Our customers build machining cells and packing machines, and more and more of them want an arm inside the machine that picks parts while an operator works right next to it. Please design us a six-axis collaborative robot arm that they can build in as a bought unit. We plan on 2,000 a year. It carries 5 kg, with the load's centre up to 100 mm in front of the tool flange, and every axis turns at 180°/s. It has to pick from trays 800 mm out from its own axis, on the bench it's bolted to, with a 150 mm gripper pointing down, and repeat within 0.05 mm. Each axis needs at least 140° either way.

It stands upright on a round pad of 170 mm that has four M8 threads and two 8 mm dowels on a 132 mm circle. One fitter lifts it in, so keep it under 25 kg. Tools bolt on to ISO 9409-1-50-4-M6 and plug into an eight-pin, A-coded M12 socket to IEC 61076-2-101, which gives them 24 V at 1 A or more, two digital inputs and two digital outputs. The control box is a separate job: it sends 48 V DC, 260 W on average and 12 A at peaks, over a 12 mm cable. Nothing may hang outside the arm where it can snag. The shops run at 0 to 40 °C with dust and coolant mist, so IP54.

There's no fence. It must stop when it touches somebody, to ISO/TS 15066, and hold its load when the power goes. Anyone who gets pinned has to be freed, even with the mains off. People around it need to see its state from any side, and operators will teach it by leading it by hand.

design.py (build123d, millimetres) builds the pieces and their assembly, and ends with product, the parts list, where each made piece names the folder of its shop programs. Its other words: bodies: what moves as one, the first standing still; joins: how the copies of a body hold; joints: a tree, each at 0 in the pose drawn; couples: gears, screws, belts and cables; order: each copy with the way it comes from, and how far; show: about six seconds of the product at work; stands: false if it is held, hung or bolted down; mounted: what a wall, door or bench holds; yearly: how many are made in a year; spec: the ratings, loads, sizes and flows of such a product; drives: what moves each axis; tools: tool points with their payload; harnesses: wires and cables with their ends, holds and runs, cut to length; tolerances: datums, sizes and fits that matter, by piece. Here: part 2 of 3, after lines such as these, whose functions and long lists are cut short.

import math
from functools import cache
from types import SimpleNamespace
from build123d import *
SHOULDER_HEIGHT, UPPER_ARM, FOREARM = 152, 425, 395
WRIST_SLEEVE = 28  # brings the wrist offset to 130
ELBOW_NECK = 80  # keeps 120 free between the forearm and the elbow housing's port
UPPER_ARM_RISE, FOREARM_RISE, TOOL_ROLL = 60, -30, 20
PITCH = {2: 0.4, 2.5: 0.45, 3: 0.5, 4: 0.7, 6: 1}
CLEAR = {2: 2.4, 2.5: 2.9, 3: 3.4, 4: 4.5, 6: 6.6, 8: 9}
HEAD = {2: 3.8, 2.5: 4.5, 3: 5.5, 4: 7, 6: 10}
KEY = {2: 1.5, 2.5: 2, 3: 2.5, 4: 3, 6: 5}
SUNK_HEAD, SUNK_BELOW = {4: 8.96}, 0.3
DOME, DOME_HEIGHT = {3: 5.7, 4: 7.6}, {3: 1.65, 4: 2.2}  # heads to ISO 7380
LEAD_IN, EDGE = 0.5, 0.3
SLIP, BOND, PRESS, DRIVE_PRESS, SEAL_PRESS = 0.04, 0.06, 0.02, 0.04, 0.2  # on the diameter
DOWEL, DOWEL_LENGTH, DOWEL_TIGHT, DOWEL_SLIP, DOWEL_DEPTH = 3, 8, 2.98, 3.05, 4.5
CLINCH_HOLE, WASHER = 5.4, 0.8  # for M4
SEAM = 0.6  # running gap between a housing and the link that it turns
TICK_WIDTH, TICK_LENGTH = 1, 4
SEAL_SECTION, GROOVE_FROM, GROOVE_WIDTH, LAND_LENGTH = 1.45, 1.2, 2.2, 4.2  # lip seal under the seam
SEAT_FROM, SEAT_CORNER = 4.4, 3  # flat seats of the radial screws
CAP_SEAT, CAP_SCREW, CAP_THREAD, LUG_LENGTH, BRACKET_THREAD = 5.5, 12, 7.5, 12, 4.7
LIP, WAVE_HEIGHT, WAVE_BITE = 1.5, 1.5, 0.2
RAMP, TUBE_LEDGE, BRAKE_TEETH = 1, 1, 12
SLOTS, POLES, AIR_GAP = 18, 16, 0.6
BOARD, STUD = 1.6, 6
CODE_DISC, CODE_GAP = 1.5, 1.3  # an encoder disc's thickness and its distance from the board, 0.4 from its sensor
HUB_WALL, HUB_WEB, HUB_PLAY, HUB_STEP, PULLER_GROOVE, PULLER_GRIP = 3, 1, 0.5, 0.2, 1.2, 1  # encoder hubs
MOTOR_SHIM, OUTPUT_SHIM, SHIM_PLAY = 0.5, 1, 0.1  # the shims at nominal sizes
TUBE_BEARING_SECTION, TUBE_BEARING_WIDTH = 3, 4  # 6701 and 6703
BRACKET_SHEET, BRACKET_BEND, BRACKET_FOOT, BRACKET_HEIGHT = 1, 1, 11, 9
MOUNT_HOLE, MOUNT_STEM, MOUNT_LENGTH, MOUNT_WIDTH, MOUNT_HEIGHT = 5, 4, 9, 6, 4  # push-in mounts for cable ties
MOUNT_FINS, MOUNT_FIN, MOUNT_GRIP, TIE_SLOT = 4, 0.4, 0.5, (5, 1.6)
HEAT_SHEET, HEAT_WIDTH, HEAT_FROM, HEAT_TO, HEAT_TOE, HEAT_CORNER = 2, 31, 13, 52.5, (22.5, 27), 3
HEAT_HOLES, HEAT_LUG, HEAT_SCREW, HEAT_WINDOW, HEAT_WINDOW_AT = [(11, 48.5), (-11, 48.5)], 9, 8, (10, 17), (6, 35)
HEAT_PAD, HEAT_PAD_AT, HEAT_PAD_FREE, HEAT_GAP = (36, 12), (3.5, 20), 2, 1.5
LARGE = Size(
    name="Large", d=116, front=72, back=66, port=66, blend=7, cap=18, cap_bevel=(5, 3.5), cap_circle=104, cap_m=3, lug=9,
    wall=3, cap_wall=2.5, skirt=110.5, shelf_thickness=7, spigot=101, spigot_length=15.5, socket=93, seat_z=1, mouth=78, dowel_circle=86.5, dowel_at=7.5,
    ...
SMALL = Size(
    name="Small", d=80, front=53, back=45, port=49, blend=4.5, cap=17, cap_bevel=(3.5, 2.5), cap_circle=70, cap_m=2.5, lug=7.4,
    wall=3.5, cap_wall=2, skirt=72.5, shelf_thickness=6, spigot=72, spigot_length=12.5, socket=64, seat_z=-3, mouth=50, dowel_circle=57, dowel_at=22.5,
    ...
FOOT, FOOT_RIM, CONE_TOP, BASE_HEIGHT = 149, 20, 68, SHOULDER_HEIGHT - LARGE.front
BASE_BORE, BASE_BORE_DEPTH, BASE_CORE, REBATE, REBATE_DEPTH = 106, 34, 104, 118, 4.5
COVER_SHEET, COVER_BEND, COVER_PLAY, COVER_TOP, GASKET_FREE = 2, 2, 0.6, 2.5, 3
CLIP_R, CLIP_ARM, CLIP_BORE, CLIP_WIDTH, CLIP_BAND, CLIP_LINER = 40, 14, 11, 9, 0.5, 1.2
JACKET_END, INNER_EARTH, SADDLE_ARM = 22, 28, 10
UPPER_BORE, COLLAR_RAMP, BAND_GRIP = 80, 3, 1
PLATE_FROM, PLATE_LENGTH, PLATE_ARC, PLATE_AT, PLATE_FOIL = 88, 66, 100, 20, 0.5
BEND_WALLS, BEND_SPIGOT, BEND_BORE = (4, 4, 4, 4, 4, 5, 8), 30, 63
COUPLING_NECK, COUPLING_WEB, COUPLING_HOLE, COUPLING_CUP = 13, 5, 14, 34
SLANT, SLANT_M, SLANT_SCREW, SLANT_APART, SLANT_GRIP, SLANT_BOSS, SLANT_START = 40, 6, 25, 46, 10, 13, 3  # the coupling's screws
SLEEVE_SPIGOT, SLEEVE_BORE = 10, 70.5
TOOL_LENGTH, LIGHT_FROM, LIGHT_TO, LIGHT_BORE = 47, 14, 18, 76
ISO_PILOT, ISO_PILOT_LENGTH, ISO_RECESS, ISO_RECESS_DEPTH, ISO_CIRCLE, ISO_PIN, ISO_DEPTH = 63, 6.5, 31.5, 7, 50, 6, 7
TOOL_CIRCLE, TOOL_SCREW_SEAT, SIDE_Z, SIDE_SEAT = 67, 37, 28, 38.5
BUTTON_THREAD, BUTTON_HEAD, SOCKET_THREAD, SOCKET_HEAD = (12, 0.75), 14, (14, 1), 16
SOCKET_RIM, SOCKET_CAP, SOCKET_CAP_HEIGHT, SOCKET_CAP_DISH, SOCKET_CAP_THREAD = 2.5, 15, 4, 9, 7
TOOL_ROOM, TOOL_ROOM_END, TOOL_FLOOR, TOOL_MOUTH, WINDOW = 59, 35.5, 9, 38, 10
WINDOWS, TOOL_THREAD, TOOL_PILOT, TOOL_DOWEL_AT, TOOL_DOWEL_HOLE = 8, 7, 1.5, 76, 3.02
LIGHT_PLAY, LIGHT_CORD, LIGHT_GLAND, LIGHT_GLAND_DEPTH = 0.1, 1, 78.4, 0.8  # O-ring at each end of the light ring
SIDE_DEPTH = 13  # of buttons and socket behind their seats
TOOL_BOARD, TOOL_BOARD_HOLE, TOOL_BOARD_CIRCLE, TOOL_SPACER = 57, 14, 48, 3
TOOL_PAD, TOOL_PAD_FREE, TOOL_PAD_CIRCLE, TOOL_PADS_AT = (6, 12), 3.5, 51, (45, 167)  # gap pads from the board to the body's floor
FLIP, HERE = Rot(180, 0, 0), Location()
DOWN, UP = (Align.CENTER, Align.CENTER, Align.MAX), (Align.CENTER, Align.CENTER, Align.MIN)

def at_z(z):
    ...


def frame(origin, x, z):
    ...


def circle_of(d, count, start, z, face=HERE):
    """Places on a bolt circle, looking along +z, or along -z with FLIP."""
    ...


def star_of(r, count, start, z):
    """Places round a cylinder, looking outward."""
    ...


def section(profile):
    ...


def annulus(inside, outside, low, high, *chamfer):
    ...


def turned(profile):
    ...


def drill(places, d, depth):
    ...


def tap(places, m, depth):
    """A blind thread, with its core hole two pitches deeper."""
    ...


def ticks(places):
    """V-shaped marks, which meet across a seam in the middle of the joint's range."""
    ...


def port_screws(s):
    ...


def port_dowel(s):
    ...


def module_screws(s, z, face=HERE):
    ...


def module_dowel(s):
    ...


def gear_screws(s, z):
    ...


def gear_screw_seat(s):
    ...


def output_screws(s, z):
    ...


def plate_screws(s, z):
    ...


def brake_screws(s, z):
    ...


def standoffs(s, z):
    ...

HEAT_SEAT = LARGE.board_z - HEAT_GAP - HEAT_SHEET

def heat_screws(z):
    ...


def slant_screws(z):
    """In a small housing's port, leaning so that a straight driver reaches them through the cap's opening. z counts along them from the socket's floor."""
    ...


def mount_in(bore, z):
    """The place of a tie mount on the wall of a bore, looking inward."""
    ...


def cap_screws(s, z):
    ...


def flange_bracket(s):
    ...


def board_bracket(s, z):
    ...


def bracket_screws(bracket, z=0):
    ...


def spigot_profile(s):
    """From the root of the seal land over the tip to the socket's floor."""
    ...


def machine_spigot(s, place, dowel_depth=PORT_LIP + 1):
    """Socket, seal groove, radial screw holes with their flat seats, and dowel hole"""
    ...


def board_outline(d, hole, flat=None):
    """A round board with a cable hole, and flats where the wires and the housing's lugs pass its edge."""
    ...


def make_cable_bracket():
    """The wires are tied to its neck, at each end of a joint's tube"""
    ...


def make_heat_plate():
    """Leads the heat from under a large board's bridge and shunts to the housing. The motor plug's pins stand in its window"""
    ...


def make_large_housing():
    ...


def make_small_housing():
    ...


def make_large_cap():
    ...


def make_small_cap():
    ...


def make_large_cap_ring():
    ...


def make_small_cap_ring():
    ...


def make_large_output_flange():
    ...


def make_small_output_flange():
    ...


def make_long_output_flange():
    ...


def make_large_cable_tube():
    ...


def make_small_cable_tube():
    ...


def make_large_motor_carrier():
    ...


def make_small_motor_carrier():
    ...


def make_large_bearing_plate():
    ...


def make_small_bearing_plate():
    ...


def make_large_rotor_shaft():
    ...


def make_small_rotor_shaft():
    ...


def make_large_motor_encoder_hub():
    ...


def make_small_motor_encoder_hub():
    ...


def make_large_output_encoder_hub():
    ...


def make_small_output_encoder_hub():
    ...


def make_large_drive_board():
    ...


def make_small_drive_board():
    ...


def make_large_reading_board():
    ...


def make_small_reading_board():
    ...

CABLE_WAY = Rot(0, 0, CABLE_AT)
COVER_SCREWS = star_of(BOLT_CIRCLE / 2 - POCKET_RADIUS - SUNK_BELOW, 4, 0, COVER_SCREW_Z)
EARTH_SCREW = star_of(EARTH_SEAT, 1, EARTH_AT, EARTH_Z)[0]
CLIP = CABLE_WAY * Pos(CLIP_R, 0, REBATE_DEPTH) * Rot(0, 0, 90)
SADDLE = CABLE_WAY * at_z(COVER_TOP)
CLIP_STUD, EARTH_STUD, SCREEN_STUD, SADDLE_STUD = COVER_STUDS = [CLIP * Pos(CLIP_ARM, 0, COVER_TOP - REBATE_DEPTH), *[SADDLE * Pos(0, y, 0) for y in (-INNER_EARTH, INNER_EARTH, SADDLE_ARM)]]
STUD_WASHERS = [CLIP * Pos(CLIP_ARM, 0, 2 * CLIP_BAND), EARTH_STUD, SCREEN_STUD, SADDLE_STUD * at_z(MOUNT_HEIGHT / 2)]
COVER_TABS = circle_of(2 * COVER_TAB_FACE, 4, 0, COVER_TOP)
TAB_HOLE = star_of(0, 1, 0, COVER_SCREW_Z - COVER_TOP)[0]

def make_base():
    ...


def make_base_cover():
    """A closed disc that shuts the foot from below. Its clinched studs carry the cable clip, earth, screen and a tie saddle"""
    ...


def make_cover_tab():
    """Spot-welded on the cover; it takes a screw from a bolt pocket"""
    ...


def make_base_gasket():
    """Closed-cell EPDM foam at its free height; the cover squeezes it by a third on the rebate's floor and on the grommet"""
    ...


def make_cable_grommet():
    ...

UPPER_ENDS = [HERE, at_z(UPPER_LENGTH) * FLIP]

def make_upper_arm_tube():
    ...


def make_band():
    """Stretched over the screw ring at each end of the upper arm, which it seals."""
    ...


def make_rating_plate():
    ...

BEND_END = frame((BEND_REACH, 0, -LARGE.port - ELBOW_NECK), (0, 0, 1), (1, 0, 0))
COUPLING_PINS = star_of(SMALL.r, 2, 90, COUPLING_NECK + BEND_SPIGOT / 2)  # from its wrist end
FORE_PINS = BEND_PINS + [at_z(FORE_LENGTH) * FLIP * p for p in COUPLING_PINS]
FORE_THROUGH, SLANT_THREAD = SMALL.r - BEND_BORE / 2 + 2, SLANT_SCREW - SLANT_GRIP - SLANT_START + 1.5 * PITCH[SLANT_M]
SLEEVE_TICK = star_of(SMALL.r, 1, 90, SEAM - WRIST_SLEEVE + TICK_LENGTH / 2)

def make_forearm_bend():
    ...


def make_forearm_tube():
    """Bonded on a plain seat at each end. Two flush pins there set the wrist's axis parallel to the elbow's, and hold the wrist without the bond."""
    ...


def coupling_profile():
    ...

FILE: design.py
def make_forearm_coupling():
    """Bonded and pinned in the tube. The first wrist housing sits on its neck and a dowel, and comes off again by two screws inside it"""
    # At 6 N m these press the socket's floor on with 7.7 kN, which keeps it shut to 110 N m; the wrist asks 40 at most.
    with BuildPart() as coupling:
        revolve(section(coupling_profile()), Axis.Z)
        drill(slant_screws(SLANT_START), CLEAR[SLANT_M], 2 * SLANT_START)
        tap(slant_screws(-SLANT_START), SLANT_M, SLANT_THREAD)
        drill([port_dowel(SMALL) * FLIP], DOWEL_SLIP, DOWEL_DEPTH)
        drill(bracket_screws(flange_bracket(SMALL)), 2, COUPLING_WEB)
        drill(COUPLING_PINS, DOWEL_SLIP, FORE_THROUGH)
    return coupling.part


def wrist_sleeve_profile():
    s, mouth, tip = SMALL, SEAM - WRIST_SLEEVE, SEAM + SLEEVE_SPIGOT
    return [(s.skirt, mouth + 2 * LEAD_IN), (s.skirt + 2 * LEAD_IN, mouth), (s.d, mouth, EDGE), (s.d, SEAM, LEAD_IN), (s.skirt - BOND, SEAM), (s.skirt - BOND, tip, EDGE),
            (SLEEVE_BORE, tip), (SLEEVE_BORE, -2), (s.skirt, -4)]


def make_wrist_sleeve():
    """Lengthens the skirt of the first wrist housing over the long output flange."""
    with BuildPart() as sleeve:
        revolve(section(wrist_sleeve_profile()), Axis.Z)
        ticks(SLEEVE_TICK)
    return sleeve.part


# ---------------------------------------------------------------- tool end, from the last seam toward -z; +x runs to the pin hole
BUTTONS = star_of(SIDE_SEAT, 2, 0, -SIDE_Z)
SOCKET = star_of(SIDE_SEAT, 1, 270, -SIDE_Z)[0]
ISO_THREADS = circle_of(ISO_CIRCLE, 4, 45, -TOOL_LENGTH, FLIP)
ISO_PIN_HOLE = circle_of(ISO_CIRCLE, 1, 0, -TOOL_LENGTH, FLIP)
TOOL_DOWEL = circle_of(TOOL_CIRCLE, 1, TOOL_DOWEL_AT, -LIGHT_TO)[0]  # clocks the flange's pin hole to the last axis
TOOL_TICK = star_of(SMALL.r, 1, 90, -TICK_LENGTH / 2)
TOOL_BOARD_PLACE = at_z(-TOOL_FLOOR - TOOL_SPACER) * FLIP
TOOL_PADS = [circle_of(TOOL_PAD_CIRCLE, 1, angle, -TOOL_SPACER / 2)[0] for angle in TOOL_PADS_AT]  # on the board's lands for the 24 V converter and the limiter's shunt


def tool_screws(depth):
    return circle_of(TOOL_CIRCLE, WINDOWS, 180 / WINDOWS, -depth, FLIP)


def tool_board_screws(z, board=TOOL_BOARD_PLACE):
    """z counts from the board's underside."""
    return [board * p for p in circle_of(TOOL_BOARD_CIRCLE, 4, 180 / WINDOWS, z)]


def tool_body_profile():
    s = SMALL
    return [(TOOL_ROOM, -LIGHT_TO, EDGE), (LIGHT_BORE - 0.3, -LIGHT_TO, EDGE), (LIGHT_BORE - 0.3, -LIGHT_FROM), (s.d, -LIGHT_FROM), (s.d, 0, EDGE),
            *spigot_profile(s), (TOOL_MOUTH, s.seat_z), (TOOL_MOUTH, -TOOL_FLOOR), (TOOL_ROOM, -TOOL_FLOOR)]


def make_tool_body():
    with BuildPart() as body:
        revolve(section(tool_body_profile()), Axis.Z)
        machine_spigot(SMALL, HERE, DOWEL_DEPTH)
        with Locations(*circle_of(TOOL_CIRCLE, WINDOWS, 0, -LIGHT_FROM)):  # windows behind the light ring
            Box(2 * WINDOW, WINDOW, LIGHT_TO - LIGHT_FROM, align=DOWN, mode=Mode.SUBTRACT)
        tap(tool_screws(LIGHT_TO), 3, TOOL_THREAD)
        drill([TOOL_DOWEL * FLIP], DOWEL_TIGHT, DOWEL_DEPTH)
        drill(tool_board_screws(-TOOL_SPACER), 3, TOOL_FLOOR + SMALL.seat_z)
        ticks(TOOL_TICK)
    return body.part


def tool_flange_profile():
    step, room, tip = ISO_PILOT_LENGTH - TOOL_LENGTH, TOOL_ROOM - 3, TOOL_PILOT - LIGHT_TO
    return [(0, ISO_RECESS_DEPTH - TOOL_LENGTH), (ISO_RECESS, ISO_RECESS_DEPTH - TOOL_LENGTH), (ISO_RECESS, -TOOL_LENGTH, LEAD_IN), (ISO_PILOT - PRESS, -TOOL_LENGTH, LEAD_IN),
            (ISO_PILOT - PRESS, step), (SMALL.d, step, 1), (SMALL.d, -LIGHT_TO), (TOOL_ROOM - SLIP, -LIGHT_TO), (TOOL_ROOM - SLIP, tip, EDGE), (room, tip), (room, -TOOL_ROOM_END), (0, -TOOL_ROOM_END)]


def make_tool_flange():
    with BuildPart() as flange:
        revolve(section(tool_flange_profile()), Axis.Z)
        tap(ISO_THREADS, 6, ISO_DEPTH)
        drill(ISO_PIN_HOLE, ISO_PIN, ISO_DEPTH)
        drill([TOOL_DOWEL], TOOL_DOWEL_HOLE, DOWEL_DEPTH)
        drill(tool_screws(TOOL_LENGTH), CLEAR[3], TOOL_LENGTH - LIGHT_TO)
        drill(tool_screws(TOOL_LENGTH), HEAD[3] + 0.5, TOOL_LENGTH - TOOL_SCREW_SEAT)
        for places, (thread, _), head in ((BUTTONS, BUTTON_THREAD, BUTTON_HEAD), ([SOCKET], SOCKET_THREAD, SOCKET_HEAD)):
            drill([p * at_z(2) for p in places], head + 0.5, 2)
            drill(places, thread, thread)
    return flange.part


def light_ring_profile():
    """Up the outside, and down through both O-ring glands."""
    low, high, web_low, web_high = LIGHT_PLAY - LIGHT_TO, -LIGHT_FROM - LIGHT_PLAY, LIGHT_GLAND_DEPTH - LIGHT_TO, -LIGHT_FROM - LIGHT_GLAND_DEPTH
    return [(SMALL.d, low), (SMALL.d - 0.1, high), (LIGHT_GLAND - 0.1, high), (LIGHT_GLAND - 0.2, web_high),
            (LIGHT_BORE + 0.1, web_high), (LIGHT_BORE, web_low), (LIGHT_GLAND - 0.1, web_low), (LIGHT_GLAND, low)]


def make_light_ring():
    return turned(light_ring_profile())


def make_tool_board():
    with BuildPart() as board:
        extrude(board_outline(TOOL_BOARD, TOOL_BOARD_HOLE), BOARD)
        drill(tool_board_screws(BOARD, HERE), 3.2, BOARD)
    return board.part


# ---------------------------------------------------------------- bought units of a joint module
def make_circular_spline(s):
    with BuildPart() as ring:
        revolve(section(annulus(s.teeth + 0.1, s.spline - PRESS, s.gear_z, s.gear_z + s.spline_width, LEAD_IN)), Axis.Z)
        drill(output_screws(s, s.gear_z), CLEAR[s.m], s.spline_width)
    return ring.part


def raceway(s, d):
    middle = s.gear_end - s.brim - s.race_width / 2
    return [(d, middle - s.roller), (d + 1.4 * s.roller, middle), (d, middle + s.roller)]


def make_output_bearing_inner(s):
    """The inner ring of the crossed roller bearing, with its row of rollers."""
    low, high = s.gear_z + s.spline_width, s.gear_end - s.brim - 0.8
    with BuildPart() as ring:
        revolve(section([(s.teeth + 2.5, low), (s.race, low), *raceway(s, s.race), (s.race, high), (s.teeth + 2.5, high)]), Axis.Z)
        drill(output_screws(s, low), s.m, 2 * s.m)
    return ring.part


def make_output_bearing_outer(s):
    high, bore = s.gear_end - s.brim, s.race + 0.1
    low = high - s.race_width
    with BuildPart() as ring:
        revolve(section([(s.gear_d, low, EDGE), (bore, low), *raceway(s, bore), (bore, high), (s.gear_d, high, EDGE)]), Axis.Z)
        drill(module_screws(s, high), s.m, 3 * s.m)
        drill(gear_screws(s, low), CLEAR[s.gear_m], s.race_width)
        drill(gear_screws(s, low), HEAD[s.gear_m] + 0.3, gear_screw_seat(s) - low)
    return ring.part


def make_flexspline(s):
    wall, brim_z = 0.5, s.gear_end - s.brim
    with BuildPart() as hat:
        revolve(section([(s.teeth - 2 * wall, s.gear_z + 0.5), (s.teeth, s.gear_z + 0.5), (s.teeth, brim_z), (s.gear_d, brim_z), (s.gear_d, s.gear_end),
                         (s.gear_pilot, s.gear_end, EDGE), (s.gear_pilot, brim_z + wall), (s.teeth - 2 * wall, brim_z + wall)]), Axis.Z)
        drill(module_screws(s, s.gear_end), CLEAR[s.m], s.brim)
        drill(gear_screws(s, brim_z), CLEAR[s.gear_m], s.brim)
    return hat.part


def make_wave_generator(s):
    """The cam in its thin ball bearing, with two threads for a puller."""
    low, high, outside = s.gear_z + 0.5, s.gear_z + s.spline_width, s.teeth - 1.1
    with BuildPart() as cam:
        revolve(section([(s.stub, low), (outside, low, EDGE), (outside, high, EDGE), (s.stub + 6, high), (s.stub + 6, s.cam_end), (s.journal - SLIP, s.cam_end), (s.stub, s.cam_end - RAMP)]), Axis.Z)
        drill(circle_of((s.stub + 0.8 * outside) / 2, 2, 0, low, FLIP), s.gear_m, s.cam_end - low)
        for z in (low, high - 1):
            revolve(section(annulus(0.8 * outside, 0.94 * outside, z, z + 1)), Axis.Z, mode=Mode.SUBTRACT)
    return cam.part


def make_stator(s):
    with BuildPart() as stack:
        revolve(section(annulus(s.stator_bore, s.stator, s.stack_z, s.stack_z + s.stack, EDGE)), Axis.Z)
        with Locations(*circle_of(s.stator_bore, SLOTS, 0, s.stack_z)):
            Box(2.4, 1.2, s.stack, align=UP, mode=Mode.SUBTRACT)
    return stack.part


def make_windings(s):
    inside, outside = s.stator_bore + 2.6, s.stator - 2 * s.stator_rim
    with BuildPart() as coils:
        for z in (s.stack_z - s.winding, s.stack_z + s.stack):
            revolve(section(annulus(inside, outside, z, z + s.winding, 0.6)), Axis.Z)
        for z in (s.stack_z - s.winding, s.winding_end):
            with Locations(*circle_of((inside + outside) / 2, SLOTS, 0, z)):
                Box(outside - inside, 0.8, 1.5 * s.winding, mode=Mode.SUBTRACT)
    return coils.part


def make_magnet_rotor(s):
    outside, length = s.stator_bore - 2 * AIR_GAP, s.stack + 2
    with BuildPart() as rotor:
        revolve(section(annulus(s.rotor_bore, outside, s.stack_z - 1, s.stack_z - 1 + length, EDGE)), Axis.Z)
        with Locations(*circle_of(outside, POLES, 0, s.stack_z - 1)):
            Box(4, 0.8, length, align=UP, mode=Mode.SUBTRACT)
    return rotor.part


def ball_row(split, width, play=0, mode=Mode.ADD):
    ball = 0.4 * width
    with Locations(at_z(width / 2)):
        Torus((split + 0.6 * ball) / 2, ball / 2 + play, mode=mode)


def make_bearing_inner(bore, split, width):
    with BuildPart() as ring:
        revolve(section(annulus(bore, split, 0, width, width / 25)), Axis.Z)
        ball_row(split, width, SLIP, Mode.SUBTRACT)
    return ring.part


def make_bearing_outer(outside, split, width):
    """The outer ring with its shields and its row of balls."""
    with BuildPart() as ring:
        revolve(section(annulus(split + 0.5, outside, 0, width, width / 25)), Axis.Z)
        ball_row(split, width)
    return ring.part


def make_seam_seal(s):
    """A PTFE jacket that is open toward the seam; the light spring inside it, which keeps its lip on the skirt, is left out"""
    low, high, heel = GROOVE_FROM + 0.1, GROOVE_FROM + GROOVE_WIDTH, 0.7
    return turned([(s.groove - 0.2, low), (s.groove + 0.6, low), (s.groove + 0.8, high - heel), (s.land - 0.8, high - heel), (s.land - 0.3, low), (s.skirt - 0.1, low),
                   (s.skirt + 0.3, low + 0.6), (s.land, high - heel), (s.land, high), (s.groove, high)])


def make_lip_seal(s, shaft):
    outside, w = shaft + 2 * s.seal_width + SEAL_PRESS, s.seal_width
    return turned([(shaft + 1, 0), (outside, 0, EDGE), (outside, w), (outside - 1.6, w), (outside - 1.6, 1), (shaft + 2.2, 1), (shaft + 1.6, w - 0.4), (shaft + 0.6, w - 0.4), (shaft - 0.2, w - 1)])


def make_wave_spring(s):
    """Squeezed in its gap, with its crests pressing into both seats."""
    sheet = s.wave_sheet
    wave, middle = (WAVE_HEIGHT - sheet) / 2 + WAVE_BITE, (WAVE_HEIGHT - sheet) / 2
    turns = [math.radians(a) for a in range(0, 360, 10)]
    rims = [Edge.make_spline([(d / 2 * math.cos(a), d / 2 * math.sin(a), middle + wave * math.cos(3 * a)) for a in turns], periodic=True) for d in (s.bearing_split + 1.5, s.bearing - 0.9)]
    with BuildPart() as spring:
        extrude(Face.make_surface_from_curves(*rims), amount=sheet, dir=(0, 0, 1))
    return spring.part


def make_brake_body(s):
    """Coil body, spacer sleeves and pressure plate."""
    top = s.brake_top
    with BuildPart() as body:
        revolve(section(annulus(s.stub + 7, s.brake, s.brake_z, top - 5.5, EDGE)), Axis.Z)
        revolve(section(annulus(s.stub + 7, s.brake, top - 1.5, top)), Axis.Z)
        with Locations(*brake_screws(s, top)):
            Cylinder(s.brake_m / 2 + 0.9, 6, align=DOWN)
        drill(brake_screws(s, top), s.brake_m + 0.2, s.brake_length)
    return body.part


def make_brake_armature(s):
    with BuildPart() as plate:
        revolve(section(annulus(s.stub + 7, s.brake - 0.2, s.brake_top - 5.5, s.brake_top - 3.6)), Axis.Z)
        drill(brake_screws(s, s.brake_top), s.brake_m + 2, 6)
    return plate.part


def brake_spline(s, play=0):
    with BuildSketch(Plane.XY.offset(s.hub_z)) as spline:
        Circle(s.stub / 2 + 2 + play)
        with PolarLocations(s.stub / 2 + 2, BRAKE_TEETH):
            Rectangle(2 + 2 * play, 2 + 2 * play)
    return spline.sketch


def make_brake_hub(s):
    with BuildPart() as hub:
        extrude(brake_spline(s), s.hub_end - s.hub_z)
        revolve(section([(0, s.hub_z), (s.journal - SLIP, s.hub_z), (s.stub, s.hub_z + RAMP), (s.stub, s.hub_end), (0, s.hub_end)]), Axis.Z, mode=Mode.SUBTRACT)
    return hub.part


def make_brake_disc(s):
    """Floats on the hub's splines, so that the armature pushes it against the pressure plate and both its linings grip."""
    with BuildPart() as disc:
        revolve(section(annulus(s.stub, s.brake_circle - s.brake_m - 2.6, s.brake_top - 3.6 + s.brake_stroke / 2, s.brake_top - 1.5 - s.brake_stroke / 2)), Axis.Z)
        extrude(brake_spline(s, SLIP), s.brake_length, mode=Mode.SUBTRACT)
    return disc.part


def make_encoder_disc(s):
    """A steel washer with two magnetic tracks on one face, the inner one pole pair short of the outer."""
    return turned(annulus(s.code_bore, s.code_disc, 0, CODE_DISC))


def shims(s):
    """Bore, outside and thickness under each encoder's hub."""
    return {"motor": (s.neck, s.neck + 2 * HUB_WALL, MOTOR_SHIM), "output": (s.tube_end, s.tube_end + 2, OUTPUT_SHIM)}


def make_shim(s, side):
    bore, outside, thickness = shims(s)[side]
    return turned(annulus(bore + SHIM_PLAY, outside - SHIM_PLAY, 0, thickness))


def make_heat_pad(size=HEAT_PAD, free=HEAT_PAD_FREE):
    """At its free thickness."""
    with BuildPart() as pad:
        Box(*size, free)
    return pad.part


# ---------------------------------------------------------------- standard parts
def hex_socket(z, across, depth):
    with BuildSketch(Plane.XY.offset(z - depth)) as key:
        RegularPolygon(across / 2, 6, major_radius=False)
    return key.sketch


@cache
def make_cap_screw(m, length):
    with BuildPart() as screw:
        revolve(section([(0, -length), (m, -length, 0.12 * m), (m, 0), (HEAD[m], 0), (HEAD[m], m, 0.1 * m), (0, m)]), Axis.Z)
        extrude(hex_socket(m, KEY[m], 0.55 * m), m, mode=Mode.SUBTRACT)
    return screw.part


def make_sunk_screw(m, length):
    with BuildPart() as screw:
        revolve(section([(0, -length), (m, -length, 0.1 * m), (m, (m - SUNK_HEAD[m]) / 2), (SUNK_HEAD[m], 0), (0, 0)]), Axis.Z)
        extrude(hex_socket(0, KEY[m] - 0.5, 0.44 * m), m, mode=Mode.SUBTRACT)
    return screw.part


@cache
def make_dome_screw(m, length):
    with BuildPart() as screw:
        with BuildSketch(Plane.XZ):
            with BuildLine():
                rim, crown = (DOME[m] / 2, 0.08 * m), (0.4 * m, DOME_HEIGHT[m])
                Polyline(crown, (0, DOME_HEIGHT[m]), (0, -length), (0.38 * m, -length), (m / 2, 0.12 * m - length), (m / 2, 0), (DOME[m] / 2, 0), rim)
                RadiusArc(crown, rim, m)
            make_face()
        revolve(axis=Axis.Z)
        extrude(hex_socket(DOME_HEIGHT[m], KEY[m] - 0.5, 0.33 * m), m, mode=Mode.SUBTRACT)
    return screw.part


def make_nut(m, across, height):
    with BuildPart() as nut:
        extrude(hex_socket(0, across, 0), height)
        Hole(m / 2)
    return nut.part


def make_clinch_nut():
    return turned([(4, -0.9), (CLINCH_HOLE, -0.9), (CLINCH_HOLE, 0), (7.9, 0), (7.9, 2), (4, 2)])


def make_clinch_stud():
    return turned([(0, 0), (4, 0), (4, 12, LEAD_IN), (0, 12)])


def make_standoff(length):
    with BuildPart() as post:
        with BuildSketch():
            RegularPolygon(5.5 / 2, 6, major_radius=False, rotation=30)
        extrude(amount=length)
        Cylinder(1.5, STUD, align=DOWN)
        drill([at_z(length)], 3, min(STUD, length - 1))
    return post.part


def make_dowel():
    return turned([(0, 0), (DOWEL, 0, EDGE), (DOWEL, DOWEL_LENGTH, EDGE), (0, DOWEL_LENGTH)])


def make_o_ring(bore, cord):
    with BuildPart() as ring:
        Torus((bore + cord) / 2, cord / 2)
    return ring.part


CLIP_MIDDLE = CLIP_BORE / 2 + CLIP_LINER + CLIP_BAND


def make_cable_clip():
    with BuildPart() as clip:
        with BuildSketch(Plane.XZ):
            Rectangle(CLIP_ARM + 5, 2 * CLIP_BAND, align=Align.MIN)
            with Locations((0, CLIP_MIDDLE)):
                Circle(CLIP_MIDDLE)
                Circle(CLIP_MIDDLE - CLIP_BAND, mode=Mode.SUBTRACT)
        extrude(amount=CLIP_WIDTH / 2, both=True)
        drill([Pos(CLIP_ARM, 0, 2 * CLIP_BAND)], 4.3, 2 * CLIP_BAND)
    return clip.part


def make_clip_liner():
    """One size under the cable, whose jacket it squeezes."""
    with BuildPart() as liner:
        with BuildSketch(Plane.XZ):
            with Locations((0, CLIP_MIDDLE)):
                Circle(CLIP_MIDDLE - CLIP_BAND)
                Circle(CLIP_BORE / 2, mode=Mode.SUBTRACT)
        extrude(amount=CLIP_WIDTH / 2 + 1, both=True)
    return liner.part


def make_tie_mount():
    """The wires lie along x on its saddle; the fins of its stem bend back in the hole, and grip there."""
    with BuildPart() as mount:
        Box(MOUNT_LENGTH, MOUNT_WIDTH, MOUNT_HEIGHT, align=UP)
        with Locations(at_z(MOUNT_HEIGHT / 2)):
            Box(TIE_SLOT[0], MOUNT_WIDTH, TIE_SLOT[1], mode=Mode.SUBTRACT)
        revolve(section([(0, -MOUNT_STEM), (MOUNT_HOLE - 2, -MOUNT_STEM, LEAD_IN), (MOUNT_HOLE - 2, 0), (0, 0)]), Axis.Z)
        with Locations(*[at_z(-MOUNT_STEM * (k + 1) / (MOUNT_FINS + 1)) for k in range(MOUNT_FINS)]):
            Cylinder((MOUNT_HOLE + MOUNT_GRIP) / 2, MOUNT_FIN)
    return mount.part


def make_tie_saddle():
    """The wires lie along x on it, beside the lug for its stud."""
    with BuildPart() as saddle:
        with BuildSketch():
            with Locations((0, SADDLE_ARM / 2)):
                SlotCenterToCenter(SADDLE_ARM, MOUNT_LENGTH, rotation=90)
        extrude(amount=MOUNT_HEIGHT / 2)
        with Locations(at_z(MOUNT_HEIGHT)):
            Box(MOUNT_LENGTH, MOUNT_WIDTH, MOUNT_HEIGHT)
            Box(TIE_SLOT[0], MOUNT_WIDTH, TIE_SLOT[1], mode=Mode.SUBTRACT)
        drill([Pos(0, SADDLE_ARM, MOUNT_HEIGHT)], CLEAR[4], MOUNT_HEIGHT)
    return saddle.part


def make_button():
    d = BUTTON_THREAD[0]
    return turned([(0, -SIDE_DEPTH), (d - 2, -SIDE_DEPTH), (d - 2, -10), (d, -10), (d, 0), (BUTTON_HEAD, 0), (BUTTON_HEAD, 1.5, 0.8), (9.4, 1.5), (9.4, 0.5), (8.8, 0.5), (8.8, 1.8, EDGE), (0, 1.8)])


def make_socket_shell():
    """M12 socket to IEC 61076-2-101."""
    d = SOCKET_THREAD[0]
    return turned([(10, -10), (d, -10), (d, 0), (SOCKET_HEAD, 0), (SOCKET_HEAD, SOCKET_RIM, LEAD_IN), (12, SOCKET_RIM), (12, -6.5), (10, -6.5)])


def make_socket_insert():
    with BuildPart() as insert:
        revolve(section([(0, -SIDE_DEPTH), (11, -SIDE_DEPTH), (11, -10), (10, -10), (10, -6.5), (11, -6.5), (11, -5.5), (8.4, -5.5), (8.4, 2, EDGE), (0, 2)]), Axis.Z)
        drill([at_z(2), *circle_of(5.5, 7, 0, 2)], 0.9, 7)
    return insert.part


def make_socket_cap():
    """Shuts the socket while no tool is plugged in."""
    top, tip = SOCKET_CAP_HEIGHT, -SOCKET_CAP_THREAD
    return turned([(0, 0), (9, 0), (9, tip), (12, tip, LEAD_IN), (12, 0), (SOCKET_CAP, 0), (SOCKET_CAP, top, LEAD_IN), (SOCKET_CAP_DISH + 1, top), (SOCKET_CAP_DISH, top - 1), (0, top - 1)])


# ---------------------------------------------------------------- the chain of joints
def joint(number, name, s, place, output, shell_body, output_body):
    """place: the housing's frame; output: the output flange's, on the same seam."""
    return SimpleNamespace(number=number, name=name, s=s, place=place, output=output, shell_body=shell_body, output_body=output_body,
                           spigot=output * at_z(-WRIST_SLEEVE if number == 4 else 0), index=(number - 1) % 3)


def rising(angle):
    return Vector(math.cos(math.radians(angle)), 0, math.sin(math.radians(angle)))


X, Y, Z = Vector(1, 0, 0), Vector(0, 1, 0), Vector(0, 0, 1)
ALONG_UPPER, ALONG_FORE = rising(UPPER_ARM_RISE), rising(FOREARM_RISE)
SHOULDER = Z * SHOULDER_HEIGHT
ELBOW = SHOULDER + ALONG_UPPER * UPPER_ARM
WRIST_1 = ELBOW + ALONG_FORE * FOREARM + Y * ELBOW_NECK
WRIST_2 = WRIST_1 - Y * (SMALL.front + WRIST_SLEEVE + SMALL.port)
WRIST_3 = WRIST_2 - Z * (SMALL.front + SMALL.port)
PLACES = [frame(Z * BASE_HEIGHT, -Y, Z), frame(SHOULDER - Y * LARGE.port, ALONG_UPPER, -Y), frame(ELBOW - Y * LARGE.port, -ALONG_UPPER, -Y),
          frame(WRIST_1 - Y * SMALL.front, -ALONG_FORE, Y), frame(WRIST_2 - Z * SMALL.front, Y, Z), frame(WRIST_3 + X * SMALL.front, Z, -X)]
UPPER = PLACES[1] * LARGE.side_port
BEND = PLACES[2] * Rot(0, 0, 180 + FOREARM_RISE - UPPER_ARM_RISE)
FORE = BEND * BEND_END
COUPLING = PLACES[3] * SMALL.side_port
TOOL = PLACES[5] * Rot(0, 0, TOOL_ROLL - 90)
J1, J2, J3, J4, J5, J6 = JOINTS = [
    joint(1, "base", LARGE, PLACES[0], at_z(BASE_HEIGHT), "shoulder link", "foot"),
    joint(2, "shoulder", LARGE, PLACES[1], PLACES[0] * LARGE.side_port, "upper arm", "shoulder link"),
    joint(3, "elbow", LARGE, PLACES[2], BEND, "upper arm", "forearm"),
    joint(4, "wrist 1", SMALL, PLACES[3], PLACES[4] * SMALL.side_port * at_z(WRIST_SLEEVE), "forearm", "first wrist link"),
    joint(5, "wrist 2", SMALL, PLACES[4], PLACES[5] * SMALL.side_port, "first wrist link", "second wrist link"),
    joint(6, "wrist 3", SMALL, PLACES[5], TOOL, "second wrist link", "tool end")]
COUPLING_BRACKET = COUPLING * flange_bracket(SMALL)
MOUNTS = [*[UPPER * end * mount_in(UPPER_BORE, LARGE.port_screw_z) for end in UPPER_ENDS], FORE * mount_in(BEND_BORE, BEND_SPIGOT / 2)]


def in_housings(s, piece, spots=(HERE,)):
    return [j.place * spot * piece for j in JOINTS if j.s is s for spot in spots]


def on_outputs(s, piece, spots=(HERE,)):
    return [j.output * spot * piece for j in JOINTS if j.s is s for spot in spots]


def on_spigots(s, piece, spots):
    """At each joint's output, and at both ends of the upper arm or at the forearm's coupling."""
    places = [j.spigot for j in JOINTS if j.s is s] + ([UPPER * end for end in UPPER_ENDS] if s is LARGE else [COUPLING])
    return [place * spot * piece for place in places for spot in spots]


def bearings(s):
    return [at_z(s.front_bearing_z), at_z(s.rear_bearing_z)]


def brackets(j):
    return [j.output * flange_bracket(j.s), j.place * board_bracket(j.s, j.s.board_top)]


if __name__ == "__main__":
    L, S = LARGE, SMALL
    dowel, half_in, band, bracket, nut = make_dowel(), at_z(-DOWEL_LENGTH / 2), make_band(), make_cable_bracket(), make_nut(2, 4, 1.6)
    small_flange, button, spacer = make_small_output_flange(), make_button(), turned(annulus(3.2, 6, 0, TOOL_SPACER))
    mount, tab = make_tie_mount(), make_cover_tab()
    all_brackets = [b for j in JOINTS for b in brackets(j)] + [COUPLING_BRACKET]
    assembly = Compound(children=[
        HERE * make_base(),  # Base-1
        HERE * make_base_cover(),  # Base cover-1
        *[p * tab for p in COVER_TABS],  # Cover tab
        at_z(COVER_TOP) * make_base_gasket(),  # Base gasket-1
        *[p * make_sunk_screw(4, 10) for p in COVER_SCREWS],  # Cover screw
        CABLE_WAY * make_cable_grommet(),  # Cable grommet-1
        CLIP * make_cable_clip(),  # Cable clip-1
        CLIP * make_clip_liner(),  # Cable clip liner-1
        CLIP_STUD * turned(annulus(4.3, 9, 0, REBATE_DEPTH - COVER_TOP)),  # Cable clip spacer-1
        SADDLE * make_tie_saddle(),  # Tie saddle-1
        *[p * mount for p in MOUNTS],  # Tie mount
        *[p * TAB_HOLE * at_z(-COVER_SHEET) * FLIP * make_clinch_nut() for p in COVER_TABS],  # Cover nut
        *[p * at_z(-COVER_SHEET) * make_clinch_stud() for p in COVER_STUDS],  # Cover stud
        *[p * at_z(WASHER) * make_nut(4, 7, 5) for p in STUD_WASHERS],  # Stud nut
        EARTH_SCREW * at_z(WASHER) * make_cap_screw(4, 6),  # Earth screw-1
        *[p * turned(annulus(4.3, 9, 0, WASHER)) for p in (*STUD_WASHERS, EARTH_SCREW)],  # Washer
        UPPER * make_upper_arm_tube(),  # Upper arm tube-1
        *[UPPER * end * band for end in UPPER_ENDS],  # Band
        UPPER * at_z(PLATE_FROM - L.port) * Rot(0, 0, PLATE_AT - PLATE_ARC / 2) * make_rating_plate(),  # Rating plate-1
        BEND * make_forearm_bend(),  # Forearm bend-1
        FORE * make_forearm_tube(),  # Forearm tube-1
        COUPLING * make_forearm_coupling(),  # Forearm coupling-1
        *[COUPLING * p * make_cap_screw(SLANT_M, SLANT_SCREW) for p in slant_screws(SLANT_GRIP)],  # Coupling screw
        *[FORE * p * FLIP * dowel for p in FORE_PINS],  # Forearm pin
        J4.place * make_wrist_sleeve(),  # Wrist sleeve-1
        TOOL * make_tool_body(),  # Tool body-1
        TOOL * TOOL_DOWEL * half_in * dowel,  # Tool dowel-1
        TOOL * make_light_ring(),  # Light ring-1
        *[TOOL * at_z(z) * make_o_ring(LIGHT_BORE, LIGHT_CORD) for z in (-LIGHT_FROM - LIGHT_GLAND_DEPTH / 2, LIGHT_GLAND_DEPTH / 2 - LIGHT_TO)],  # Light ring seal
        TOOL * make_tool_flange(),  # Tool flange-1
        *[TOOL * p * make_cap_screw(3, 25) for p in tool_screws(TOOL_SCREW_SEAT)],  # Tool flange screw
        TOOL * TOOL_BOARD_PLACE * make_tool_board(),  # Tool board-1
        *[TOOL * p * spacer for p in tool_board_screws(-TOOL_SPACER)],  # Tool board spacer
        *[TOOL * TOOL_BOARD_PLACE * p * make_heat_pad(TOOL_PAD, TOOL_PAD_FREE) for p in TOOL_PADS],  # Tool heat pad
        *[TOOL * p * make_cap_screw(3, 10) for p in tool_board_screws(BOARD)],  # Tool board screw

        *[TOOL * p * button for p in BUTTONS],  # Tool button
        TOOL * SOCKET * make_socket_shell(),  # Tool socket-1
        TOOL * SOCKET * make_socket_insert(),  # Tool socket insert-1
        TOOL * SOCKET * at_z(SOCKET_RIM) * make_socket_cap(),  # Tool socket cap-1
        *on_outputs(L, make_large_output_flange()),  # Large output flange
        J4.output * make_long_output_flange(),  # Long output flange-1
        *[j.output * small_flange for j in (J5, J6)],  # Small output flange
        *[b * bracket for b in all_brackets],  # Cable bracket
        *[p * make_cap_screw(2, 5) for b in all_brackets for p in bracket_screws(b, BRACKET_SHEET)],  # Bracket screw
        *[p * FLIP * nut for j in JOINTS for p in bracket_screws(brackets(j)[1], -BOARD)],  # Bracket nut
        *in_housings(L, make_large_housing()),  # Large housing
        *in_housings(L, make_large_cap()),  # Large cap
        *in_housings(L, make_large_cap_ring()),  # Large cap ring
        *in_housings(L, make_cap_screw(L.cap_m, CAP_SCREW), cap_screws(L, L.end + CAP_SEAT)),  # Large cap screw
        *in_housings(L, make_cap_screw(L.m, L.module_screw), module_screws(L, L.shelf)),  # Large module screw
        *in_housings(L, dowel, [module_dowel(L) * half_in]),  # Large module dowel
        *in_housings(L, make_large_motor_carrier()),  # Large motor carrier
        *in_housings(L, make_stator(L)),  # Large stator
        *in_housings(L, make_windings(L)),  # Large windings
        *in_housings(L, make_magnet_rotor(L)),  # Large magnet rotor
        *in_housings(L, make_large_rotor_shaft()),  # Large rotor shaft
        *in_housings(L, make_bearing_inner(L.journal, L.bearing_split, L.bearing_width), bearings(L)),  # Large rotor bearing inner
        *in_housings(L, make_bearing_outer(L.bearing, L.bearing_split, L.bearing_width), bearings(L)),  # Large rotor bearing outer
        *in_housings(L, make_lip_seal(L, L.journal), [at_z(L.inner_seal_z + L.seal_width) * FLIP]),  # Large motor seal
        *in_housings(L, make_wave_spring(L), [at_z(L.rear_bearing_z + L.bearing_width)]),  # Large wave spring
        *in_housings(L, make_large_bearing_plate()),  # Large bearing plate
        *in_housings(L, make_cap_screw(L.plate_m, L.plate_screw), plate_screws(L, L.brake_z)),  # Large plate screw
        *in_housings(L, make_brake_body(L)),  # Large brake body
        *in_housings(L, make_brake_armature(L)),  # Large brake armature
        *in_housings(L, make_brake_hub(L)),  # Large brake hub
        *in_housings(L, make_brake_disc(L)),  # Large brake disc
        *in_housings(L, make_cap_screw(L.brake_m, L.brake_screw), brake_screws(L, L.brake_z + L.brake_length)),  # Large brake screw
        *in_housings(L, make_flexspline(L)),  # Large flexspline
        *in_housings(L, make_wave_generator(L)),  # Large wave generator
        *in_housings(L, make_output_bearing_outer(L)),  # Large output bearing outer
        *in_housings(L, make_cap_screw(L.gear_m, L.gear_screw), gear_screws(L, gear_screw_seat(L))),  # Large gear screw
        *on_outputs(L, make_output_bearing_inner(L)),  # Large output bearing inner
        *on_outputs(L, make_circular_spline(L)),  # Large circular spline
        *on_outputs(L, make_cap_screw(L.m, L.output_screw), output_screws(L, L.seat_z + L.m + 0.5)),  # Large output screw
        *on_outputs(L, make_lip_seal(L, L.neck), [at_z(L.outer_seal_z)]),  # Large output seal
        *on_outputs(L, make_large_cable_tube()),  # Large cable tube
        *on_outputs(L, make_bearing_inner(L.tube_end, L.tube_bearing_split, TUBE_BEARING_WIDTH), [at_z(L.tube_bearing_z)]),  # Large tube bearing inner
        *in_housings(L, make_bearing_outer(L.tube_bearing, L.tube_bearing_split, TUBE_BEARING_WIDTH), [at_z(L.tube_bearing_z)]),  # Large tube bearing outer
        *in_housings(L, make_large_motor_encoder_hub()),  # Large motor encoder hub
        *in_housings(L, make_encoder_disc(L), [at_z(L.motor_disc_z)]),  # Large motor encoder ring
        *in_housings(L, make_shim(L, "motor"), [at_z(L.hub_end)]),  # Large motor shim
        *on_outputs(L, make_large_output_encoder_hub()),  # Large output encoder hub
        *on_outputs(L, make_encoder_disc(L), [at_z(L.output_disc_z + CODE_DISC) * FLIP]),  # Large output encoder ring
        *on_outputs(L, make_shim(L, "output"), [at_z(L.output_disc_z - OUTPUT_SHIM)]),  # Large output shim
        *in_housings(L, make_standoff(L.standoff), standoffs(L, L.brake_z)),  # Large standoff
        *in_housings(L, make_large_reading_board(), [at_z(L.reader_z + BOARD) * FLIP]),  # Large reading board
        *in_housings(L, make_heat_plate(), [at_z(HEAT_SEAT)]),  # Heat plate
        *in_housings(L, make_cap_screw(3, HEAT_SCREW), heat_screws(HEAT_SEAT + HEAT_SHEET)),  # Heat plate screw
        *in_housings(L, make_heat_pad(), [Pos(*HEAT_PAD_AT, L.board_z - HEAT_GAP / 2)]),  # Heat pad
        *in_housings(L, make_large_drive_board(), [at_z(L.board_z)]),  # Large drive board
        *in_housings(L, make_standoff(L.board_gap), standoffs(L, L.reader_z + BOARD)),  # Board standoff
        *in_housings(L, make_cap_screw(3, 5), standoffs(L, L.board_top)),  # Board screw
        *on_spigots(L, make_dome_screw(L.m, L.port_screw), port_screws(L)),  # Large port screw
        *on_spigots(L, dowel, [port_dowel(L) * half_in]),  # Large port dowel
        *on_spigots(L, make_seam_seal(L), [HERE])[:3],  # Large seam seal
        *in_housings(S, make_small_housing()),  # Small housing
        *in_housings(S, make_small_cap()),  # Small cap
        *in_housings(S, make_small_cap_ring()),  # Small cap ring
        *in_housings(S, make_cap_screw(S.cap_m, CAP_SCREW), cap_screws(S, S.end + CAP_SEAT)),  # Small cap screw
        *in_housings(S, make_cap_screw(S.m, S.module_screw), module_screws(S, S.shelf)),  # Small module screw
        *in_housings(S, dowel, [module_dowel(S) * half_in]),  # Small module dowel
        *in_housings(S, make_small_motor_carrier()),  # Small motor carrier
        *in_housings(S, make_stator(S)),  # Small stator
        *in_housings(S, make_windings(S)),  # Small windings
        *in_housings(S, make_magnet_rotor(S)),  # Small magnet rotor
        *in_housings(S, make_small_rotor_shaft()),  # Small rotor shaft
        *in_housings(S, make_bearing_inner(S.journal, S.bearing_split, S.bearing_width), bearings(S)),  # Small rotor bearing inner
        *in_housings(S, make_bearing_outer(S.bearing, S.bearing_split, S.bearing_width), bearings(S)),  # Small rotor bearing outer
        *in_housings(S, make_lip_seal(S, S.journal), [at_z(S.inner_seal_z + S.seal_width) * FLIP]),  # Small motor seal
        *in_housings(S, make_wave_spring(S), [at_z(S.rear_bearing_z + S.bearing_width)]),  # Small wave spring
        *in_housings(S, make_small_bearing_plate()),  # Small bearing plate
        *in_housings(S, make_cap_screw(S.plate_m, S.plate_screw), plate_screws(S, S.brake_z)),  # Small plate screw
        *in_housings(S, make_brake_body(S)),  # Small brake body
        *in_housings(S, make_brake_armature(S)),  # Small brake armature
        *in_housings(S, make_brake_hub(S)),  # Small brake hub
        *in_housings(S, make_brake_disc(S)),  # Small brake disc
        *in_housings(S, make_cap_screw(S.brake_m, S.brake_screw), brake_screws(S, S.brake_z + S.brake_length)),  # Small brake screw
        *in_housings(S, make_flexspline(S)),  # Small flexspline
        *in_housings(S, make_wave_generator(S)),  # Small wave generator
        *in_housings(S, make_output_bearing_outer(S)),  # Small output bearing outer
        *in_housings(S, make_cap_screw(S.gear_m, S.gear_screw), gear_screws(S, gear_screw_seat(S))),  # Small gear screw
        *on_outputs(S, make_output_bearing_inner(S)),  # Small output bearing inner
        *on_outputs(S, make_circular_spline(S)),  # Small circular spline
        *on_outputs(S, make_cap_screw(S.m, S.output_screw), output_screws(S, S.seat_z + S.m + 0.5)),  # Small output screw
        *on_outputs(S, make_lip_seal(S, S.neck), [at_z(S.outer_seal_z)]),  # Small output seal
        *on_outputs(S, make_small_cable_tube()),  # Small cable tube
        *on_outputs(S, make_bearing_inner(S.tube_end, S.tube_bearing_split, TUBE_BEARING_WIDTH), [at_z(S.tube_bearing_z)]),  # Small tube bearing inner
        *in_housings(S, make_bearing_outer(S.tube_bearing, S.tube_bearing_split, TUBE_BEARING_WIDTH), [at_z(S.tube_bearing_z)]),  # Small tube bearing outer
        *in_housings(S, make_small_motor_encoder_hub()),  # Small motor encoder hub
        *in_housings(S, make_encoder_disc(S), [at_z(S.motor_disc_z)]),  # Small motor encoder ring
        *in_housings(S, make_shim(S, "motor"), [at_z(S.hub_end)]),  # Small motor shim
        *on_outputs(S, make_small_output_encoder_hub()),  # Small output encoder hub
        *on_outputs(S, make_encoder_disc(S), [at_z(S.output_disc_z + CODE_DISC) * FLIP]),  # Small output encoder ring
        *on_outputs(S, make_shim(S, "output"), [at_z(S.output_disc_z - OUTPUT_SHIM)]),  # Small output shim
        *in_housings(S, make_standoff(S.standoff), standoffs(S, S.brake_z)),  # Small standoff
        *in_housings(S, make_small_reading_board(), [at_z(S.reader_z + BOARD) * FLIP]),  # Small reading board
        *in_housings(S, make_small_drive_board(), [at_z(S.board_z)]),  # Small drive board
        *in_housings(S, make_standoff(S.board_gap), standoffs(S, S.reader_z + BOARD)),  # Small board standoff
        *in_housings(S, make_cap_screw(3, 5), standoffs(S, S.board_top)),  # Board screw
        *on_spigots(S, make_dome_screw(S.m, S.port_screw), port_screws(S))[:3 * S.screws],  # Small port screw
        *on_spigots(S, dowel, [port_dowel(S) * half_in]),  # Small port dowel
        *on_spigots(S, make_seam_seal(S), [HERE]),  # Small seam seal
    ])


# ---------------------------------------------------------------- names and vectors for the product
def point(place, x=0, y=0, z=0):
    return [round(v, 3) for v in (place * Pos(x, y, z)).position]


def way(place, x=0, y=0, z=1):
    return [round(v, 6) for v in (place * Pos(x, y, z)).position - place.position]


def numbered(piece, count, first=0):
    return [f"{piece}-{first * count + k + 1}" for k in range(count)]


def each(j, piece, count):
    """A joint's copies of a piece of its size."""
    return numbered(f"{j.s.name} {piece}", count, j.index)


def one(j, piece):
    return each(j, piece, 1)[0]


def some(j, *pieces):
    return [one(j, piece) for piece in pieces]


def shared(j, piece, count):
    """A joint's copies of a piece that both sizes use."""
    return numbered(piece, count, j.number - 1)


def board_standoffs(j):
    return numbered("Board standoff" if j.s is LARGE else "Small board standoff", 3, j.index)


def flange_of(j):
    return (numbered("Large output flange", 3) + ["Long output flange-1"] + numbered("Small output flange", 2))[j.number - 1]


def link_of(j):
    """The piece whose spigot takes the joint's output flange."""
    return ["Base-1", "Large housing-1", "Forearm bend-1", "Small housing-2", "Small housing-3", "Tool body-1"][j.number - 1]


def threads(places, m, depth, male=False, pitch=None):
    return [{"male": male, "d": m, "pitch": pitch or PITCH[m], "from": point(p), "to": point(p, z=-depth)} for p in places]


# ---------------------------------------------------------------- pieces
WHITE, GREY, MILKY = "#f1f1f1 paint", "#8f9092 plastic", "#d9dce0 plastic"
CASTING, WROUGHT = "aluminium A356", "aluminium 6061-T6"
# Rated is what a joint gives without end, and peak the controller's limit. Stretched level with 5 kg, the shoulder holds 116 N m,
# and 121 with the load 100 off the flange; wrist 1 then holds 12.5. A gear has two ratings: at 2000 rpm, and as the highest average.
# The large motor is made to order on the stock 85 laminations, wound for 0.17 N m/A so that it reaches 180 degrees a second:
# 10 A give 125 N m through a gear of 73 per cent. The small one has 0.1 N m/A: 2.2 A give 14 N m at 65 per cent.
RATINGS = {  # torques in N m, currents in A at the rated torque, masses in g
    LARGE: SimpleNamespace(rated=125, peak=150, gear=(87, 140), motor=2, rpm=3100, motor_amps=10, brake=2, brake_amps=0.2, bearing=6805, tube_bearing=6703, preload=60,
                           spline=170, inner=440, outer=385, flexspline=105, cam=190, stator=255, windings=165, rotor=340, coil=260, armature=43, hub=23, disc=15,
                           ring=13, shims=(0.9, 0.4), tube_rings=(1.5, 2.5), seam_seal=1.6, spring=1.1),
    SMALL: SimpleNamespace(rated=14, peak=28, gear=(10, 14), motor=0.42, rpm=3800, motor_amps=2.2, brake=0.4, brake_amps=0.12, bearing=6803, tube_bearing=6701, preload=40,
                           spline=42, inner=130, outer=150, flexspline=35, cam=35, stator=69, windings=43, rotor=49, coil=58, armature=10, hub=11, disc=2,
                           ring=4.5, shims=(0.6, 0.3), tube_rings=(1.1, 2), seam_seal=1, spring=0.4)}


def made(name, material, finish):
    return {name: {"folder": name.lower().replace(" ", "_"), "material": material, "finish": finish}}


def bought(name, material, finish, grams, **more):
    return {"bought": name, "material": material, "finish": finish, "grams": grams, **more}


def bought_standoff(length):
    return bought(f"male-female hexagon standoff M3x{length}, stud {STUD}, 5.5 across flats, brass", "brass", "brass", round(0.22 * length, 1),
                  threads=threads([HERE], 3, STUD, male=True) + threads([at_z(length)], 3, min(STUD, length - 1)))


def joint_pieces(s):
    r, n = RATINGS[s], s.name
    gear = f"strain wave reducer, high-torque hat unit {s.gear} with crossed roller bearing, 100 to 1, {r.gear[1]} N m average, {r.gear[0]} at 2000 rpm, bearing for {r.peak} N m of tilt"
    motor = f"frameless torque motor {s.stator} x {s.stack}, bore {s.rotor_bore}, {r.motor} N m, 48 V, {r.rpm} rpm"
    brake = f"spring-applied hollow shaft brake {r.brake} N m, 48 V, bore {s.stub}, {s.brake} x {s.brake_length}, with splined hub"
    ring = bought(f"axial nonius encoder disc {s.code_disc} x {s.code_bore} x {CODE_DISC}, {s.code_poles} and {s.code_poles - 1} pole pairs", "stainless steel 430 with a ferrite layer", "blackened steel", r.ring)
    tube_bearing = f"thin ball bearing {r.tube_bearing} ZZ, {s.tube_end} x {s.tube_bearing} x {TUBE_BEARING_WIDTH}"
    seal = lambda d: bought(f"rotary shaft seal {d} x {d + 2 * s.seal_width} x {s.seal_width}, nbr", "rubber NBR", "black rubber", s.seal_width - 2)
    return {
        **made(f"{n} housing", CASTING, WHITE), **made(f"{n} cap", "PC-ABS", GREY), **made(f"{n} cap ring", "silicone", MILKY),
        **made(f"{n} output flange", WROUGHT, "aluminium"), **made(f"{n} cable tube", WROUGHT, "aluminium"), **made(f"{n} motor carrier", WROUGHT, "aluminium"),
        **made(f"{n} bearing plate", WROUGHT, "aluminium"), **made(f"{n} rotor shaft", "alloy steel 42CrMo4", "bright steel"),
        **made(f"{n} motor encoder hub", WROUGHT, "aluminium"), **made(f"{n} output encoder hub", WROUGHT, "aluminium"),
        **made(f"{n} drive board", "FR4", "green"), **made(f"{n} reading board", "FR4", "green"),
        f"{n} circular spline": bought(gear, "ductile iron", "grey steel", r.spline),
        f"{n} flexspline": bought(gear, "alloy steel", "bright steel", r.flexspline),
        f"{n} wave generator": bought(gear, "bearing steel", "bright steel", r.cam),
        f"{n} output bearing inner": bought(gear, "bearing steel", "bright steel", r.inner, threads=threads(output_screws(s, s.gear_z + s.spline_width), s.m, 2 * s.m)),
        f"{n} output bearing outer": bought(gear, "bearing steel", "grey steel", r.outer, threads=threads(module_screws(s, s.gear_end - s.brim), s.m, 3 * s.m)),
        f"{n} stator": bought(motor, "laminated silicon steel", "steel", r.stator),
        f"{n} windings": bought(motor, "copper, potted", "copper", r.windings),
        f"{n} magnet rotor": bought(motor, "steel ring with neodymium magnets", "nickel", r.rotor),
        f"{n} brake body": bought(brake, "mild steel S235", "zinc steel", r.coil),
        f"{n} brake armature": bought(brake, "mild steel S235", "grey steel", r.armature),
        f"{n} brake hub": bought(brake, "steel C45", "blackened steel", r.hub),
        f"{n} brake disc": bought(brake, "steel disc with linings", "blackened steel", r.disc),
        f"{n} motor encoder ring": ring,
        f"{n} output encoder ring": ring,
        **{f"{n} {side} shim": bought("precision shim ring {} x {} x {}, its thickness selected".format(*sizes), "steel DC01", "bright steel", grams)
           for (side, sizes), grams in zip(shims(s).items(), r.shims)},
        f"{n} tube bearing inner": bought(tube_bearing, "bearing steel", "bright steel", r.tube_rings[0]),
        f"{n} tube bearing outer": bought(tube_bearing, "bearing steel", "bright steel", r.tube_rings[1]),
        f"{n} rotor bearing inner": {"bought": f"BEARING {r.bearing}"},
        f"{n} rotor bearing outer": {"bought": f"BEARING {r.bearing}"},
        f"{n} wave spring": bought(f"wave spring washer for bearing {r.bearing}, {r.preload} N at {WAVE_HEIGHT} high, {s.wave_free} free, strip {s.wave_sheet} of 1800 MPa",
                                   "spring steel", "bright steel", r.spring, flexible=True),
        f"{n} motor seal": seal(s.journal),
        f"{n} output seal": seal(s.neck),
        f"{n} seam seal": bought(f"spring-energised PTFE lip seal {s.groove:g} x {s.skirt:g} x {GROOVE_WIDTH}, light spring, for soft bores", "PTFE", "grey plastic", r.seam_seal, flexible=True),
        f"{n} standoff": bought_standoff(s.standoff),
        f"{n} module dowel": {"bought": f"ISO2338 {DOWEL}x{DOWEL_LENGTH}"},
        f"{n} port dowel": {"bought": f"ISO2338 {DOWEL}x{DOWEL_LENGTH}"},
        f"{n} port screw": {"bought": f"ISO7380 M{s.m}x{s.port_screw}"},
        f"{n} cap screw": {"bought": f"ISO4762 M{s.cap_m}x{CAP_SCREW}", "finish": "blackened steel"},
        f"{n} module screw": {"bought": f"ISO4762 M{s.m}x{s.module_screw}"},
        f"{n} output screw": {"bought": f"ISO4762 M{s.m}x{s.output_screw}"},
        f"{n} gear screw": {"bought": f"ISO4762 M{s.gear_m}x{s.gear_screw}"},
        f"{n} plate screw": {"bought": f"ISO4762 M{s.plate_m}x{s.plate_screw}"},
        f"{n} brake screw": {"bought": f"ISO4762 M{s.brake_m}x{s.brake_screw}"}}


M12_SOCKET = "circular connector M12 A, 8 pins, panel mount, with leads, 30 V, 2 A"
GAP_PAD = "thermal gap pad {} x {} x {}, 5 W/mK, ultra-soft, insulating, one face adhesive"
P_CLIP = f"P-clip {CLIP_BORE} mm, band {CLIP_WIDTH} wide, rubber-lined steel, M4"
PIECES = {
    **made("Base", CASTING, WHITE), **made("Base cover", "galvanised steel DX51D", "zinc steel"), **made("Cable grommet", "rubber EPDM", "black rubber"),
    **made("Upper arm tube", WROUGHT, WHITE), **made("Band", "silicone", "#9a9b9d plastic"), **made("Rating plate", "aluminium 1050-H14", "#fafafa paint"),
    **made("Forearm bend", CASTING, WHITE), **made("Forearm tube", WROUGHT, WHITE), **made("Wrist sleeve", WROUGHT, WHITE),
    **made("Tool body", WROUGHT, "aluminium"), **made("Tool flange", WROUGHT, "aluminium"), **made("Light ring", "PC", "#d9dce0 plastic"), **made("Tool board", "FR4", "green"),
    **made("Long output flange", WROUGHT, "aluminium"), **made("Forearm coupling", WROUGHT, "aluminium"), **made("Cable bracket", "stainless steel 304", "stainless steel"),
    **made("Cover tab", "galvanised steel DX51D", "zinc steel"), **made("Base gasket", "foam", "black rubber"), **made("Heat plate", "aluminium 1050-H14", "aluminium"),
    **joint_pieces(LARGE), **joint_pieces(SMALL),
    "Board standoff": bought_standoff(LARGE.board_gap),
    "Small board standoff": bought_standoff(SMALL.board_gap),
    "Board screw": {"bought": "ISO4762 M3x5"},
    "Heat plate screw": {"bought": f"ISO4762 M3x{HEAT_SCREW}"},
    "Heat pad": bought(GAP_PAD.format(*HEAT_PAD, HEAT_PAD_FREE), "silicone", "grey plastic", 2.6),
    "Tool heat pad": bought(GAP_PAD.format(*TOOL_PAD, TOOL_PAD_FREE), "silicone", "grey plastic", 0.8),
    "Coupling screw": {"bought": f"ISO4762 M{SLANT_M}x{SLANT_SCREW}"},
    "Tool dowel": {"bought": f"ISO2338 {DOWEL}x{DOWEL_LENGTH}"},
    "Forearm pin": {"bought": f"ISO2338 {DOWEL}x{DOWEL_LENGTH}", "finish": WHITE},  # its end is touched up with the tube's paint
    "Bracket screw": {"bought": "ISO4762 M2x5"},
    "Bracket nut": {"bought": "ISO4032 M2"},
    "Cover screw": {"bought": "ISO10642 M4x10", "finish": "blackened steel"},
    "Cover nut": {"bought": "CLINCH M4"},
    "Cover stud": {"bought": "STUD M4x12"},
    "Stud nut": {"bought": "ISO10511 M4"},
    "Earth screw": {"bought": "ISO4762 M4x6", "finish": "stainless steel"},
    "Washer": {"bought": "ISO7089 M4"},
    "Light ring seal": {"bought": f"ORING {LIGHT_BORE}x{LIGHT_CORD}"},
    "Cable clip": bought(P_CLIP, "steel DC01", "zinc steel", 2.6, flexible=True),
    "Cable clip liner": bought(P_CLIP, "rubber EPDM", "black rubber", 0.6),
    "Cable clip spacer": bought(f"spacer ring 4.3 x 9 x {REBATE_DEPTH - COVER_TOP:g}, steel", "mild steel S235", "zinc steel", 0.8),
    "Tie saddle": bought("screw-on saddle for a cable tie, M4, heat-stabilised nylon", "pa66", "black plastic", 0.5),
    "Tie mount": bought(f"fir-tree clip for a cable tie, for a hole of {MOUNT_HOLE}, heat-stabilised nylon", "pa66", "black plastic", 0.3, flexible=True),
    "Tool flange screw": {"bought": "ISO4762 M3x25"},
    "Tool board screw": {"bought": "ISO4762 M3x10"},
    "Tool board spacer": bought("spacer sleeve 3.2 x 6 x 3, nylon", "pa6", "white plastic", 0.1),
    "Tool button": bought("sealed push button M12x0.75, momentary, short body with leads, 24 V, 0.1 A", "stainless steel 304", "stainless steel", 5,
                          threads=threads([HERE], BUTTON_THREAD[0], 10, True, BUTTON_THREAD[1])),
    "Tool socket": bought(M12_SOCKET, "brass, nickel plated", "nickel", 7, threads=threads([HERE], SOCKET_THREAD[0], 10, True, SOCKET_THREAD[1]) + threads([at_z(SOCKET_RIM)], 12, 9, pitch=1)),
    "Tool socket cap": bought("screw plug for an unused M12 socket, IP67", "pa66", "black plastic", 1, threads=threads([HERE], 12, SOCKET_CAP_THREAD, True, 1)),
    "Tool socket insert": bought(M12_SOCKET, "pa66", "black plastic", 3)}


def held(size, *seats, place=HERE):
    return [{"at": point(place, x=d / 2, z=z), "size": size} for d, z in seats]


def collar_fit(s, *ends):
    """Close in its socket, so that the radial screws' force presses the spigot on and is not spent in bending it."""
    return [fit for end in ends for fit in held("js6", (s.socket - SLIP, SEAT_FROM), place=end)]
